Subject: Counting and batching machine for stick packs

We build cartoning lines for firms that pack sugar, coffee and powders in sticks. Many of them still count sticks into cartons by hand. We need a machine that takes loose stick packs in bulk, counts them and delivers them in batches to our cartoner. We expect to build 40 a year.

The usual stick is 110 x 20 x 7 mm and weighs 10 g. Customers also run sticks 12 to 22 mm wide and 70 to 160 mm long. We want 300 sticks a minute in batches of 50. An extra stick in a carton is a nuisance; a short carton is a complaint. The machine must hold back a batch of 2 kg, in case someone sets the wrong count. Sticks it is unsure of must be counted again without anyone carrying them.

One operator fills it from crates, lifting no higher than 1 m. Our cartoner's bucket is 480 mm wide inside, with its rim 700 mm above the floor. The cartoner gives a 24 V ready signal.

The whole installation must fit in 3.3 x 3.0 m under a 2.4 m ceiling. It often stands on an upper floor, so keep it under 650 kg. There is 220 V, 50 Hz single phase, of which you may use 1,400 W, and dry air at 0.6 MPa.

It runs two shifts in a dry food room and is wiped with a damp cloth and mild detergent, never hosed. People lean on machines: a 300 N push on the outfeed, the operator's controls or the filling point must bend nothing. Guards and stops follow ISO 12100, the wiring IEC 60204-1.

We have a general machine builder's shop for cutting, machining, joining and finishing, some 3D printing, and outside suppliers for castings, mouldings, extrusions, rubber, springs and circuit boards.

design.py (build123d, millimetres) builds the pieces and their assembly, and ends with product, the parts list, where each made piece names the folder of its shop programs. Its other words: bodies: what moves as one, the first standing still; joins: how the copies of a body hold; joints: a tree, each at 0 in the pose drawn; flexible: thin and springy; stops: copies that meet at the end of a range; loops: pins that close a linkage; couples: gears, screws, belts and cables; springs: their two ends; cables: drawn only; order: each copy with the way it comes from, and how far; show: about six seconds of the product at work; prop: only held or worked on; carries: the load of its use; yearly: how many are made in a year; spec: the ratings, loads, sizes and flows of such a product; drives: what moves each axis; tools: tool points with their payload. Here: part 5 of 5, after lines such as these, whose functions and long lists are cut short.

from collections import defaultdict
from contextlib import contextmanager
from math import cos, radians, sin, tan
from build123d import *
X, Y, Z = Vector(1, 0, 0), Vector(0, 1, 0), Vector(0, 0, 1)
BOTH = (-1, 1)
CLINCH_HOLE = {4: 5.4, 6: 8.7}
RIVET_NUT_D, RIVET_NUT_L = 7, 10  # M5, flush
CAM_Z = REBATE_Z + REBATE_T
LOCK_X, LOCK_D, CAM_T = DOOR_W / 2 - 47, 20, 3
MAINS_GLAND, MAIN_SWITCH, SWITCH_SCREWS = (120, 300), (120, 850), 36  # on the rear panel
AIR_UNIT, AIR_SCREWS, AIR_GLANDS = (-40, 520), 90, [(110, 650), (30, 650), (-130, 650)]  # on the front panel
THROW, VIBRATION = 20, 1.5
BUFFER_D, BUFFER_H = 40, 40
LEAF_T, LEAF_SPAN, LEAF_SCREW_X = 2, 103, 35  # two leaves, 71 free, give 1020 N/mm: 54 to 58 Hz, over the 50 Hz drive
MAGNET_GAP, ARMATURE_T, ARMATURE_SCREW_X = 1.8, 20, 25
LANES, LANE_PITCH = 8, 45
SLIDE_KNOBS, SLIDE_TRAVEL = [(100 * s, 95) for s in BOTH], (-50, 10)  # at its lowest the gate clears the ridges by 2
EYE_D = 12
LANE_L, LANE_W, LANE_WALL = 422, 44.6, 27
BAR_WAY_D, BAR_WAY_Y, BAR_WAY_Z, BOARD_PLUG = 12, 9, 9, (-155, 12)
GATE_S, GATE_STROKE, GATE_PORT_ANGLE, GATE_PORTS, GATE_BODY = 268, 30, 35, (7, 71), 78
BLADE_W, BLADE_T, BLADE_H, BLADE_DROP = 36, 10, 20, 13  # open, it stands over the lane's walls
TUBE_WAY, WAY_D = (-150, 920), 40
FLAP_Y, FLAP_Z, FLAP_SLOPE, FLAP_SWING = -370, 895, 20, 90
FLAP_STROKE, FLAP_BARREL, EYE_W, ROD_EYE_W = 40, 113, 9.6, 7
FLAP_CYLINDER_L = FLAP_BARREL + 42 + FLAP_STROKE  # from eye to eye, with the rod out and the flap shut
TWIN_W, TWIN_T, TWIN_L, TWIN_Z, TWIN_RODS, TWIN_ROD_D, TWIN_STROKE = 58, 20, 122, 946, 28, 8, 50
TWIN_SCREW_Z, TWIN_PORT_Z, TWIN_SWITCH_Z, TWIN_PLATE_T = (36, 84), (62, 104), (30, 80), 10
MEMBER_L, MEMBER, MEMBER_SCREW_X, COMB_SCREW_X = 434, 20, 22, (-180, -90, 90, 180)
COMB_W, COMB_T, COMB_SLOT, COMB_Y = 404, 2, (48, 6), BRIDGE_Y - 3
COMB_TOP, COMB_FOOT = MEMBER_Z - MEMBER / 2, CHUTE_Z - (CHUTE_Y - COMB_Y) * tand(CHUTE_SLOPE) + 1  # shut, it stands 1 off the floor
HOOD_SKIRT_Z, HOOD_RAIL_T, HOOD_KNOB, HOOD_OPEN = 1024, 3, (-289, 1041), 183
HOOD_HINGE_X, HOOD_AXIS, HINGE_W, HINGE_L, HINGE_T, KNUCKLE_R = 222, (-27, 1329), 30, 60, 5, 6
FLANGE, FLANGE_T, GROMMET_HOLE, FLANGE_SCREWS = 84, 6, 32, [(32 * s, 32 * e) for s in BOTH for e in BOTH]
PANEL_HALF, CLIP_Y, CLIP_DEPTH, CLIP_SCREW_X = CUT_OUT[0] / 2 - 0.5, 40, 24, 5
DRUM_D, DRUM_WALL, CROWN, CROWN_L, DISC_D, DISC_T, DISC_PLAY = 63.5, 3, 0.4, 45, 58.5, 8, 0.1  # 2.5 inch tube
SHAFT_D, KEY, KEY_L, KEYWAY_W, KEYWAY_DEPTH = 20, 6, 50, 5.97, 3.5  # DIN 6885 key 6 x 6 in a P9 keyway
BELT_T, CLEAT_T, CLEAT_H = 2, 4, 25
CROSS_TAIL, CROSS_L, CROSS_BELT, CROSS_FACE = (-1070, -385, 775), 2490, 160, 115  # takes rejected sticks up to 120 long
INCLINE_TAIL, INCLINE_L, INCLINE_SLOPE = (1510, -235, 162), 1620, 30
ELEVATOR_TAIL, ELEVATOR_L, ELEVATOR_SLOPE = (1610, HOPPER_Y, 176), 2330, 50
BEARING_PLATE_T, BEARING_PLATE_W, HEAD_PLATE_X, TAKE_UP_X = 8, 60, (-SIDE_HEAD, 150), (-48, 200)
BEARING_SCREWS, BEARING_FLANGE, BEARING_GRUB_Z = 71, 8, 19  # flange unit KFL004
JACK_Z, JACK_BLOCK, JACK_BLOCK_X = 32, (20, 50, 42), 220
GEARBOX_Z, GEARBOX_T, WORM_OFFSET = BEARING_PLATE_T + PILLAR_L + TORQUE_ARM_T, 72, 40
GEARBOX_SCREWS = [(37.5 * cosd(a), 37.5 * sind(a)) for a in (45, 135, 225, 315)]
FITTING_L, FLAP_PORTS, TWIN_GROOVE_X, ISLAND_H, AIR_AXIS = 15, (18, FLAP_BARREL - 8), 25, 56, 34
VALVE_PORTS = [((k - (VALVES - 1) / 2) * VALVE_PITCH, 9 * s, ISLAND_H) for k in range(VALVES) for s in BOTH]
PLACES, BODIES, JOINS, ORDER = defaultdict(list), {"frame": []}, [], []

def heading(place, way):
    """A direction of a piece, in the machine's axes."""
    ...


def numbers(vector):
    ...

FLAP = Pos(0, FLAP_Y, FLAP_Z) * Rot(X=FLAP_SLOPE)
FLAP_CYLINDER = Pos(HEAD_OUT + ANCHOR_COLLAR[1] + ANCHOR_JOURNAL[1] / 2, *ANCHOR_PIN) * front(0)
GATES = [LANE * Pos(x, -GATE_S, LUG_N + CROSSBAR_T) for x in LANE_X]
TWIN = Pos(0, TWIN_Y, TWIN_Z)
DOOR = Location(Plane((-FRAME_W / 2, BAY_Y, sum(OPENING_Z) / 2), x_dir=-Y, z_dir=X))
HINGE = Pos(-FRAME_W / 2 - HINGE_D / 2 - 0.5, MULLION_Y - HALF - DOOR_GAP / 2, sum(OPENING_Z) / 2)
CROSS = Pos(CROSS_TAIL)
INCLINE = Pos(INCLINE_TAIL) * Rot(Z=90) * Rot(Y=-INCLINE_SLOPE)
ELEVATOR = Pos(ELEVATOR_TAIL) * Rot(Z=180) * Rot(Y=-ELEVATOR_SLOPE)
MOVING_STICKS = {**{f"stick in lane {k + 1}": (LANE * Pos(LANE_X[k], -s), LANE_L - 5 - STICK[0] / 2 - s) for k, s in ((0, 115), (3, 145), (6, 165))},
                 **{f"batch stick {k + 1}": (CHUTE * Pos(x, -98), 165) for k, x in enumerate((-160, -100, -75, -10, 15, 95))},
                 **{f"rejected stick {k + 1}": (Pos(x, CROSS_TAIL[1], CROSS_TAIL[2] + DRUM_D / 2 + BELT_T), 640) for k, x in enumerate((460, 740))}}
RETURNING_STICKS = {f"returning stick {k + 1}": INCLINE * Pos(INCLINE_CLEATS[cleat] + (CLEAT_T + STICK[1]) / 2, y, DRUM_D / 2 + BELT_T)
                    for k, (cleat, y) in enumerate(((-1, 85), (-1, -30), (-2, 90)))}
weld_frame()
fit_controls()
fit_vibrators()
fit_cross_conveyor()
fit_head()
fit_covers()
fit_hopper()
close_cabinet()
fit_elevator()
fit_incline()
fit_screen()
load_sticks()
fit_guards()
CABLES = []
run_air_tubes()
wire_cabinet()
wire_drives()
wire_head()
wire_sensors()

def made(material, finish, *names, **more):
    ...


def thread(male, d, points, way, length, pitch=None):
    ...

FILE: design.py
def bought(unit, material, finish, grams, *threads):
    return {"bought": unit, "material": material, "finish": finish, "grams": grams, **({"threads": sum(threads, [])} if threads else {})}


def joint(name, kind, place, way, span=None, on="frame", moves=None, **more):
    return {"name": name, "type": kind, "on": on, "moves": moves or name, "at": numbers(place.position), "axis": numbers(heading(place, way)),
            **({"range": span} if span else {}), **more}


MALE, FEMALE = True, False
STAINLESS, ALUMINIUM, STEEL, ACETAL = "stainless steel 304", "aluminium 6061-T6", "mild steel S235", "acetal (POM)"
STANDARDS = {"Cap screw": "ISO4762", "Button screw": "ISO7380", "Countersunk screw": "ISO10642", "Hex bolt": "ISO4017", "Set screw": "ISO4026"}
MAGNET = "electromagnetic vibrator actuator, coil and armature, 220 V 50 Hz 100 VA, 300 N"
GATE_UNIT = "pneumatic cylinder, double acting, non-rotating rod, 10 bore x 30 stroke"
FLAP_UNIT = "pneumatic cylinder, double acting, with rear eye and rod eye, 16 bore x 40 stroke"
TWIN_UNIT = "twin-rod pneumatic cylinder, double acting, 16 bore x 50 stroke"
CROSS_UNIT = "worm gear motor 20:1, 3 x 220 V 120 W, 70 rpm, 20 mm hollow shaft"
SLOPE_UNIT = "worm gear motor 40:1, 3 x 220 V 250 W, 35 rpm, 20 mm hollow shaft"
BEARING_UNIT = "sealed two-bolt flange ball bearing KFL004, 20 mm"
HINGE_UNIT, LOCK_UNIT = "weld-on hinge 12 x 80, stainless", "quarter-turn cam lock with key-locked wing knob and end stops"
PANEL_UNIT, STOP_UNIT = "7-inch touch panel Smart 700 IE, 24 V 5 W", "emergency stop station, twist release, 2 NC contacts 24 V"
GEARBOX_THREADS = thread(FEMALE, 6, GEARBOX_SCREWS, Z, 14)
COLLAR_THREAD = thread(FEMALE, 4, [(0, -SHAFT_D / 2, GEARBOX_T + 5)], -Y, 5)
BELTS = (("cross", CROSS, CROSS_L, "Narrow drum", 1), ("elevator", ELEVATOR, ELEVATOR_L, "Wide drum", 1), ("incline", INCLINE, INCLINE_L, "Wide drum", 3))
TRAYS, GATE_NAMES = [f"tray {k}" for k in (1, 2, 3)], [f"gate {k + 1}" for k in range(LANES)]


def batch_cycle():
    """At the count the gates shut and the trays stop; the batch leaves, and the sticks that the gates held begin the next one.

    The flap drops only for a lane whose shadow was too long to count, here the seventh.
    """
    beat, shut, reopen, events = 0.25, 3, 14, defaultdict(dict)
    events[shut].update(dict.fromkeys(GATE_NAMES, GATE_STROKE))
    events[5]["collector"], events[8]["collector"] = TWIN_STROKE, 0
    events[9]["flap rod"], events[10]["gate 7"], events[13]["flap rod"] = FLAP_STROKE, 0, 0
    events[reopen].update(dict.fromkeys(GATE_NAMES, 0))
    for name, (_, run) in MOVING_STICKS.items():
        if "batch" in name:
            events[6][name] = run
        elif "lane" in name:
            events[shut + 1][name] = run - (LANE_L - GATE_S)
            events[11 if name.endswith("7") else reopen + 1][name] = run
    for k in range(24):
        time = (k + 1) * beat
        belts = {"cross drive": 180 * time, "incline drive": 150 * time, "elevator drive": 150 * time}
        riding = {name: radians(belts["cross drive"]) * (DRUM_D / 2 + BELT_T) for name in MOVING_STICKS if "rejected" in name}
        trays = dict.fromkeys(TRAYS, 0 if shut <= k <= reopen else VIBRATION / 2 * (-1) ** k)
        yield {"move": {**belts, **riding, **trays, **events[k]}, "seconds": beat, "steady": True}


product = {
    "name": "Eight-lane stick-pack counting and batching machine",
    "yearly": 40,
    "pieces": {
        **made(STAINLESS, "stainless steel",
               "Left front leg", "Right front leg", "Rear leg", "Mullion", "Long rail", "Cross rail", "Conveyor arm", "Stand post", "Stand rail", "Stand tie", "Stand brace",
               "Trestle leg", "Trestle rail", "Short incline leg", "Long incline leg", "Elevator leg", "Leg brace", "Foot plate", "Tube cap", "Gusset", "Small sleeve", "Large sleeve",
               "Cabinet floor", "Front panel", "Rear panel", "Right panel", "Left panel", "Door", "Door jamb", "Door sill", "Lock cam",
               "Spreading tray", "Grooved tray", "Tray end", "Rear saddle", "Middle saddle", "Front saddle", "Cover post", "Right cover", "Left cover", "Cover step",
               "Hopper front", "Hopper back", "Hopper flank", "Hopper side", "Spreader", "Slide gate", "Slide strip", "Tine bar",
               "Lane", "Lane tie", "Flap", "Flap cheek", "Flap shaft", "Flap lever", "Anchor pin", "Chute", "Chute fin", "Eye tab", "Upright", "Stop comb",
               "Hood rail", "Screen post", "Screen arm", "Arm flange", "Screen shell", "Screen top", "Screen base", "Screen back", "Nip guard",
               "Chute doubler", "Chute rib", "Emitter cap",
               "Conveyor bed", "Guide strip", "Left incline side", "Right incline side", "Front elevator side", "Rear elevator side", "Incline bed", "Elevator bed",
               "Incline pan", "Elevator pan", "Tail cover", "Spout cheek", "Spout skin", "Spout back", "Bin cheek", "Bin front", "Boot wing", "Boot wall", "Boot end", "Head plate", "Torque arm",
               "Narrow drum", "Wide drum", "Drum disc", "Narrow tail shaft", "Narrow drive shaft", "Wide tail shaft", "Wide drive shaft"),
        **made(ALUMINIUM, "anodised aluminium", "Tray carrier", "Tray arm", "Head wall", "Side plate", "Gate crossbar", "Bridge", "Cylinder plate", "Cross member",
               "Hood pillar", "Jack block", "Long spacer", "Spacer"),
        **made(STAINLESS, "stainless steel", "Take-up plate", threads=thread(FEMALE, 8, [(TAKE_UP_X[1], 0, JACK_Z)], -X, BEARING_PLATE_T)),
        **made("aluminium 6063-T6", "anodised aluminium", "Conveyor beam"),
        **made(STEEL, "grey paint", "Bed", "Vibrator base", "Counterweight"),
        **made(STEEL, "zinc steel", "Spring clamp"),
        **made("galvanised steel DX51D", "zinc steel", "Backplate"),
        **made("stainless spring steel 301", "stainless steel", "Leaf spring"),
        **made(ACETAL, "#0c0c0e plastic", "Receiver housing", "Emitter housing"),
        **made(ACETAL, "white plastic", "Gate blade", "Flap bush"),
        **made("acrylic", "clear", "Hood skin", "Hood cheek", "Guard skin", "Guard cheek", "Guard boss", "Sensor window", "Lane pane"),
        **made("PET", "white plastic", "Sign plate"),
        **made("FR4", "green plastic", "Receiver board", "Emitter board"),
        **{name: {"bought": f"{STANDARDS[kind]} {size}", "finish": "stainless steel"} for name in PLACES for kind, _, size in [name.rpartition(" ")] if kind in STANDARDS},
        **{name: {"bought": standard} for name, standard in {
            "Earth stud": "ISO4762 M5x12", "Earth nut": "ISO4032 M5", "Washer M6": "ISO7089 M6", "Nut M8": "ISO4032 M8", "Lock nut M8": "ISO7040 M8", "Thin nut M4": "ISO4035 M4",
            "Thin nut M16": "ISO4035 M16", "Eye nut": "ISO4035 M12x1", "Gland nut": "ISO4035 M16x1.5", "Barrel nut": "ISO4035 M20x1.5", "Gland": "GLAND M16",
            "Nose nut": "ISO4035 M8x1", "Washer M5": "ISO7089 M5", "Washer M8": "ISO7089 M8", "Lock nut M6": "ISO7040 M6", "E-clip": "DIN6799 5",
            "Lock nut M5": "ISO7040 M5"}.items()},
        **{f"Clinch nut M{m}": {"bought": f"CLINCH M{m}", "material": "stainless steel 420", "finish": "stainless steel"} for m in CLINCH_HOLE},  # the hardened kind, for stainless sheet
        **{f"Star knob M6x{n}": bought(f"star knob 28 with stainless stud M6 x {n}", STAINLESS, "black plastic", 14, thread(MALE, 6, [(0, 0)], -Z, n)) for n in (10, 20, 35)},
        "Short shoulder screw": bought("shoulder screw 6 x 10, M5, to ISO 7379", "alloy steel 42CrMo4", "blackened steel", 6, thread(MALE, 5, [(0, 0)], -Z, 9.5)),
        "Rivet nut": bought("flush rivet nut M5", STAINLESS, "stainless steel", 2, thread(FEMALE, 5, [(0, 0)], -Z, RIVET_NUT_L)),
        "Toothed washer": bought("toothed lock washer M5, DIN 6798 A", "spring steel", "zinc steel", 0.3),
        "Thick washer": bought("thick washer 6.4 x 17 x 3, DIN 7349", STAINLESS, "stainless steel", 4.6),
        **{f"Wedge washer M{m}": bought(f"wedge-locking washer pair M{m}, DIN 25201", "steel C45", "zinc steel", grams) for m, grams in ((6, 0.7), (8, 1.5), (10, 2.3))},
        **{f"Spring pin {d}x20": bought(f"slotted spring pin {d} x 20, ISO 8752", "stainless spring steel 301", "stainless steel", 1) for d in (3, 4)},
        "Earth lug": bought("crimp ring lug M5 for a 2.5 mm2 earth wire", "copper", "nickel", 2),
        "Slot nut": bought("sliding T-slot nut M6, slot 8", STEEL, "zinc steel", 7, thread(FEMALE, 6, [(0, 0, -0.7)], -Z, 7.3)),
        "Drum key": bought("parallel key 6 x 6 x 50, DIN 6885 A", "steel C45", "steel", 14),
        "Levelling foot": bought("levelling foot 65, M16 x 100, rubber sole", STAINLESS, "stainless steel", 330, thread(MALE, 16, [(0, 0, 30)], Z, 100)),
        **{name: bought(f"cable grommet for a {hole} mm hole", "rubber", "black rubber", grams)
           for name, hole, grams in (("Small grommet", BAR_WAY_D, 1), ("Grommet", GROMMET_HOLE, 5), ("Wide grommet", WAY_D, 7))},
        "Door seal": bought("self-adhesive hollow rubber seal 12 x 15, wall 1, 3000 long", "rubber EPDM", "black rubber", 170),
        "Cable tie": {**bought("cable tie 4.8 x 200", "PA6", "black plastic", 1.2), "flexible": True},
        "Hinge pin half": bought(HINGE_UNIT, STAINLESS, "stainless steel", 45),
        "Hinge socket half": bought(HINGE_UNIT, STAINLESS, "stainless steel", 32),
        **{name: bought("adjustable torque hinge 60 x 60, 6.5 N m", STAINLESS, "stainless steel", 75) for name in ("Fixed hinge leaf", "Moving hinge leaf")},
        "Lock barrel": bought(LOCK_UNIT, "zinc", "chrome", 38, thread(MALE, LOCK_D, [(0, 0)], Z, 14, 1.5)),
        "Lock spindle": bought(LOCK_UNIT, "zinc", "black paint", 55, thread(FEMALE, 6, [(0, 0, CAM_Z + 2.8)], -Z, 13)),
        "Rubber buffer": bought("rubber-metal buffer 40 x 40, M8 stud and M8 socket", STEEL, "black rubber", 85,
                                thread(MALE, 8, [(0, 0)], -Z, 10), thread(FEMALE, 8, [(0, 0, BUFFER_H)], -Z, 13)),
        "Drive magnet": bought(MAGNET, STEEL, "dark grey paint", 1900),
        "Armature": bought(MAGNET, STEEL, "dark grey paint", 640, thread(FEMALE, 8, [(s * ARMATURE_SCREW_X, 0) for s in BOTH], -Z, 19)),
        "Gate cylinder": bought(GATE_UNIT, ALUMINIUM, "aluminium", 20, thread(MALE, 8, [(0, 0)], -Z, 8, 1), thread(FEMALE, 5, [(6, 0, z) for z in GATE_PORTS], -X, 3.7)),
        "Gate rod": bought(GATE_UNIT, STAINLESS, "chrome", 8, thread(MALE, 4, [(0, 0, 3 - BLADE_DROP)], -Z, 15)),
        "Flap cylinder": bought(FLAP_UNIT, ALUMINIUM, "aluminium", 60, thread(FEMALE, 5, [(0, 10, z) for z in FLAP_PORTS], -Y, 4.5)),
        "Flap rod": bought(FLAP_UNIT, STAINLESS, "chrome", 37),
        "Twin cylinder": bought(TWIN_UNIT, ALUMINIUM, "#d4d6d8 paint", 320, thread(FEMALE, 5, [(-TWIN_W / 2, 0, z) for z in TWIN_PORT_Z], X, 4.5)),
        "Twin rods": bought(TWIN_UNIT, "steel C45", "chrome", 140, thread(FEMALE, 5, [(s * MEMBER_SCREW_X, 0, -TWIN_STROKE - 1) for s in BOTH], -Z, TWIN_PLATE_T)),
        "Reed switch": bought("clip-in cylinder reed switch 24 V with two-core cable", "PA6", "light grey plastic", 3),
        "Air fitting": bought("push-in fitting M5 for 4 mm tube", "brass C360", "nickel", 4, thread(MALE, 5, [(0, 0)], -Z, 3)),
        "Valve island": bought("valve island, ten 5/2 solenoid valves 24 V 1 W each, exhaust throttles, a sealed fixed regulator on each port of valve 9", ALUMINIUM, "aluminium", 1600,
                               thread(FEMALE, 5, VALVE_PORTS, -Z, 4.5)),
        "Air plug": bought("compressed-air coupling plug 7.2 mm for 8 mm tube", "brass C360", "nickel", 30),
        "Air unit": bought("filter-regulator with gauge, 24 V dump valve and pressure switch, 8 mm push-in ports", ALUMINIUM, "light grey paint", 850,
                           thread(FEMALE, 5, [(s * AIR_SCREWS / 2, 0) for s in BOTH], Z, 11)),
        "Bearing housing": bought(BEARING_UNIT, STAINLESS, "stainless steel", 200),
        "Bearing insert": bought(BEARING_UNIT, "bearing steel 100Cr6", "steel", 80, thread(FEMALE, 4, [(0, SHAFT_D / 2, BEARING_GRUB_Z)], Y, 5)),
        "Cross gearmotor": bought(CROSS_UNIT, "aluminium A380", "#3a66a8 paint", 5400, GEARBOX_THREADS),
        "Cross hollow shaft": bought(CROSS_UNIT, "steel C45", "steel", 650, COLLAR_THREAD),
        "Slope gearmotor": bought(SLOPE_UNIT, "aluminium A380", "#3a66a8 paint", 6800, GEARBOX_THREADS),
        "Slope hollow shaft": bought(SLOPE_UNIT, "steel C45", "steel", 650, COLLAR_THREAD),
        "Cross belt": bought("PU conveyor belt 160 x 2, 5185 long, laced with a pull-out pin", "TPU", "#f0f0ee plastic", 1780),
        "Incline belt": bought("PU conveyor belt 305 x 2 with 11 soft cleats, 3445 long, laced with a pull-out pin", "TPU", "#f0f0ee plastic", 2850),
        "Elevator belt": bought("PU conveyor belt 305 x 2 with 35 soft cleats, 4865 long, laced with a pull-out pin", "TPU", "#f0f0ee plastic", 4650),
        "Green guide": bought("polyethylene wear strip, clip profile for a 2 mm edge, 2070 long", "HDPE", "#22966a plastic", 230),
        "Strip brush": bought("strip brush 305 in an aluminium holder, 0.5 mm nylon bristles 40 long", ALUMINIUM, "dark grey plastic", 200),
        "Mounting rail": bought("top-hat rail 35 x 7.5, EN 60715, 680 long", STEEL, "zinc steel", 240),
        "Breaker": bought("circuit breaker, 2 poles, C16 230 V, with rail clip", "PA6 V0", "white plastic", 220),
        "Contactor": bought("contactor 18 A 230 V, coil 24 V, with mirror contact and rail clip", "PA6 V0", "dark grey plastic", 480),
        "Power supply": bought("power supply 230 V to 24 V 5 A, with rail clip", ALUMINIUM, "aluminium", 600),
        "Safety relay": bought("two-channel safety relay 24 V with manual reset, with rail clip", "PA6 V0", "yellow plastic", 200),
        "Controller": bought("PLC 24 V, 36 inputs, 24 transistor outputs, RS-485 and Ethernet, with rail clip", "PC-ABS V0", "dark grey plastic", 530),
        "Terminal strip": bought("terminal strip, 24 ways 2.5 mm2 with earth blocks, with rail clip", "PA6 V0", "grey plastic", 260),
        "Vibrator driver": bought("vibrator controller 220 V 3 A, fused, settable amplitude and frequency, with rail clip", "PC-ABS V0", "light grey plastic", 550),
        "Inverter": bought("frequency inverter 220 V 0.4 kW 2.5 A, with rail clip", "PC-ABS V0", "black plastic", 900),
        "Main switch": bought("lockable main switch, 2 poles, 20 A 230 V", "PA6 V0", "red plastic", 180, thread(FEMALE, 4, [(s * SWITCH_SCREWS, 0) for s in BOTH], Z, 9)),
        "Mains plug": bought("mains plug IEC 60309, 16 A 230 V, 2 poles and earth", "PA6", "blue plastic", 110),
        "Stop box": bought(STOP_UNIT, "PC", "yellow plastic", 170),
        "Stop button": bought(STOP_UNIT, "PC", "red plastic", 25),
        "Signal box": bought("socket box for the cartoner's 24 V ready signal", "PC", "#d8dadc plastic", 90),
        "Junction box": bought("sensor junction box 24 V with three keyed M12 sockets", "PA6", "black plastic", 45),
        "Sensor distributor": bought("sensor junction box 24 V with four keyed M8 sockets and an M12 outlet", "PA6", "black plastic", 80),
        "Photo eye": bought("photoelectric sensor M12, 24 V, background suppression settable from 20 to 120 mm", "brass C360", "nickel", 25, thread(MALE, EYE_D, [(0, 0)], -Z, 14, 1)),
        "Guard switch": bought("coded magnetic guard switch 24 V, two channels", "PA6", "light grey plastic", 15),
        "Guard magnet": bought("self-adhesive coded magnet for the guard switch", "PA6", "light grey plastic", 6),
        "Touch panel": bought(PANEL_UNIT, "PC-ABS", "#555c66 plastic", 720),
        "Panel clip": bought("mounting clip M4, sold with the touch panel", "PA6-GF30", "black plastic", 3, thread(FEMALE, 4, [(CLIP_SCREW_X, 0, -5)], Z, 10)),
        "Stick pack": {**bought("stick pack 110 x 20", "PET", "#b8322a plastic", 10), "prop": True},
        "Display": bought(PANEL_UNIT, "PET", "#d5e6f5 plastic", 20),
    },
    "bodies": BODIES,
    "joins": JOINS,  # the threadlocker on tray arms, flap, collector and set screws is not listed
    "joints": [
        *[joint(name, "slide", PLACES["Leaf spring"][k - 1] * Pos(0, LEAF_SPAN / 2, LEAF_T / 2), Z, [-VIBRATION / 2, VIBRATION / 2])
          for name, k in zip(TRAYS, (5, 3, 1))],
        *[joint(name, "slide", gate, -Z, [0, GATE_STROKE]) for name, gate in zip(GATE_NAMES, GATES)],
        joint("collector", "slide", TWIN, Z, [0, TWIN_STROKE]),
        joint("flap", "hinge", FLAP, X),
        joint("flap cylinder", "hinge", FLAP_CYLINDER, X),
        joint("flap rod", "slide", FLAP_CYLINDER, -Z, [0, FLAP_STROKE], on="flap cylinder"),
        *[joint(f"{name} {end}", "hinge", frame * Pos(X=x), Y, moves=f"{name} {end} drum")
          for name, frame, length, _, _ in BELTS for end, x in (("drive", length), ("tail", 0))],
        joint("door", "hinge", HINGE, -Z, [0, 150], after={"lock": 90}, lifts_off=True),  # it lifts off its pins only when open
        joint("lock", "hinge", DOOR * Pos(X=LOCK_X), Z, [0, 90], on="door"),
        joint("hood", "hinge", Pos(0, *HOOD_AXIS), -X, [0, HOOD_OPEN], holds_by=["Fixed hinge leaf-1", "Moving hinge leaf-1"]),
        joint("slide gate", "slide", PLACES["Slide gate"][0], Y, list(SLIDE_TRAVEL), holds_by=["Slide strip-1", "Slide gate-1"]),  # two star knobs press the strip on it
        *[joint(name, "slide", place, X if "rejected" in name else -Y, [0, run], loose=True,
                after={"collector": TWIN_STROKE} if "batch" in name else {"rejected stick 2": run} if name == "rejected stick 1" else {})
          for name, (place, run) in MOVING_STICKS.items()],
        *[joint(name, "slide", place, Z, [0, CLEAT_H], loose=True) for name, place in RETURNING_STICKS.items()],
    ],
    "stops": [{"joint": "slide gate", "at": end, "between": ["Slide gate-1", f"Star knob M6x10-{len(PLACES['Star knob M6x10'])}"]} for end in SLIDE_TRAVEL],
    "loops": [{"between": ["flap rod", "flap"], "at": numbers((FLAP_CYLINDER * Pos(Z=FLAP_CYLINDER_L)).position), "axis": [1, 0, 0]}],
    "couples": [{"follows": f"{name} tail", "drive": f"{name} drive", "between": [f"{drum}-{k}", f"{drum}-{k + 1}"], "belt": f"{name.title()} belt-1"}
                for name, _, _, drum, k in BELTS],
    "springs": [{"copy": f"Leaf spring-{k + 1}", "from": ["frame", numbers((leaf * Pos(Z=LEAF_T / 2)).position)],
                 "to": [TRAYS[2 - k // 2], numbers((leaf * Pos(0, LEAF_SPAN, LEAF_T / 2)).position)]} for k, leaf in enumerate(PLACES["Leaf spring"])],
    "drives": [
        *[{"joint": name, "by": [f"Drive magnet-{3 - k}", f"Armature-{3 - k}"], "rated": 300, "peak": 400, "speed": 235} for k, name in enumerate(TRAYS)],
        *[{"joint": name, "by": [f"Gate cylinder-{k}", f"Gate rod-{k}"], "rated": 38, "peak": 47, "speed": 600} for k, name in enumerate(GATE_NAMES, 1)],
        {"joint": "collector", "by": ["Twin cylinder-1", "Twin rods-1"], "rated": 60, "peak": 60, "speed": 300},  # lifting; it shuts with 40 N
        {"joint": "flap rod", "by": ["Flap cylinder-1", "Flap rod-1"], "rated": 108, "peak": 120, "speed": 200},
        {"joint": "cross drive", "by": ["Cross gearmotor-1", "Cross hollow shaft-1"], "rated": 10, "peak": 18, "speed": 420},
        {"joint": "elevator drive", "by": ["Slope gearmotor-1", "Slope hollow shaft-1"], "rated": 25, "peak": 44, "speed": 210},
        {"joint": "incline drive", "by": ["Slope gearmotor-2", "Slope hollow shaft-2"], "rated": 25, "peak": 44, "speed": 210},
    ],
    "tools": [{"on": "Stop comb-1", "at": [0, COMB_Y, round(COMB_FOOT) + 20], "payload_kg": 2}],  # the batch leans on the comb and is not lifted

    # Supply rails (the sizes of cables and tubes are outside diameters)
    #   220 V 16 A: mains plug, 9 mm cord, main switch, breaker; its earth core goes to the terminal strip.
    #   Earth: a wire each to the studs of backplate, frame and door; every motor and magnet has an earth core in its own cable.
    #   220 V 10 A for the drives: from the breaker through both contactors to the terminal strip, in 6 mm cables.
    #   24 V 5 A: from the power supply, in blue 4 mm cables, to the safety relay and the controller, which feeds valves, sensors and panel.
    #   Air, 0.6 MPa: air plug, 8 mm tube, air unit with its dump valve, valve island; sealed regulators lift the collector, which a hand can reach, with 0.2 MPa and shut it with 0.1 MPa.
    # Motors and valves
    #   3 drive magnets, 0.5 A each: vibrator drivers 1 to 3 (3 A), 6 mm cables through glands in the bed; set by the controller over 4 mm cables.
    #   Elevator, incline and cross gear motors, 1.4, 1.4 and 0.8 A: inverters 1 to 3 (2.5 A), 8 mm cables through the floor; set over RS-485.
    #   8 gates, collector and flap: valves 1 to 10, two 4 mm tubes each; 10 controller outputs of 42 mA, in one 7 mm cable.
    # Sensors, each on a controller input
    #   Receiver board (8 lanes, 5.5 mm cable) and the emitter board that it strobes (4 mm): to the junction box, then a cable of 7 mm.
    #   The eye for the cartoner's bucket and 2 reed switches: their own cables to the sensor distributor, then one of 5 mm.
    #   Hopper eye: 4 mm cable. Cartoner's ready signal: 5 mm cable. Touch panel: 24 V and Ethernet in an 8 mm cable through its post.
    # Stop circuit
    #   Three stop buttons, at the front, the hopper and the boot (6 mm cables), and the switches of guard and hood (4 mm) open the safety relay.
    #   It drops the dump valve (5 mm) and two contactors in series, and is reset from the touch panel only if both their mirror contacts have closed.
    "cables": CABLES,
    "order": ORDER,
    "show": list(batch_cycle()),
    "carries": [{"on": [name], "newtons": load} for name, load in (("Spreading tray-1", 80), ("Grooved tray-2", 60), ("Grooved tray-1", 60), ("Chute-1", 20))],
    "spec": {"grams": 520000,
             "volts": 220, "watts": 1400,
             "loads": [{"on": name, "newtons": 300, "way": numbers(way)} for name, way in (("Chute-1", -Z), ("Bridge-1", Y), ("Screen top-1", Y), ("Conveyor beam-1", -Z), ("Boot wing-1", -Z))],
             "work": [{"drive": "flap rod", "by": "fluid", "out": "flap", "travel": FLAP_SWING, "newtons": 1500, "rated": 108}]},
}
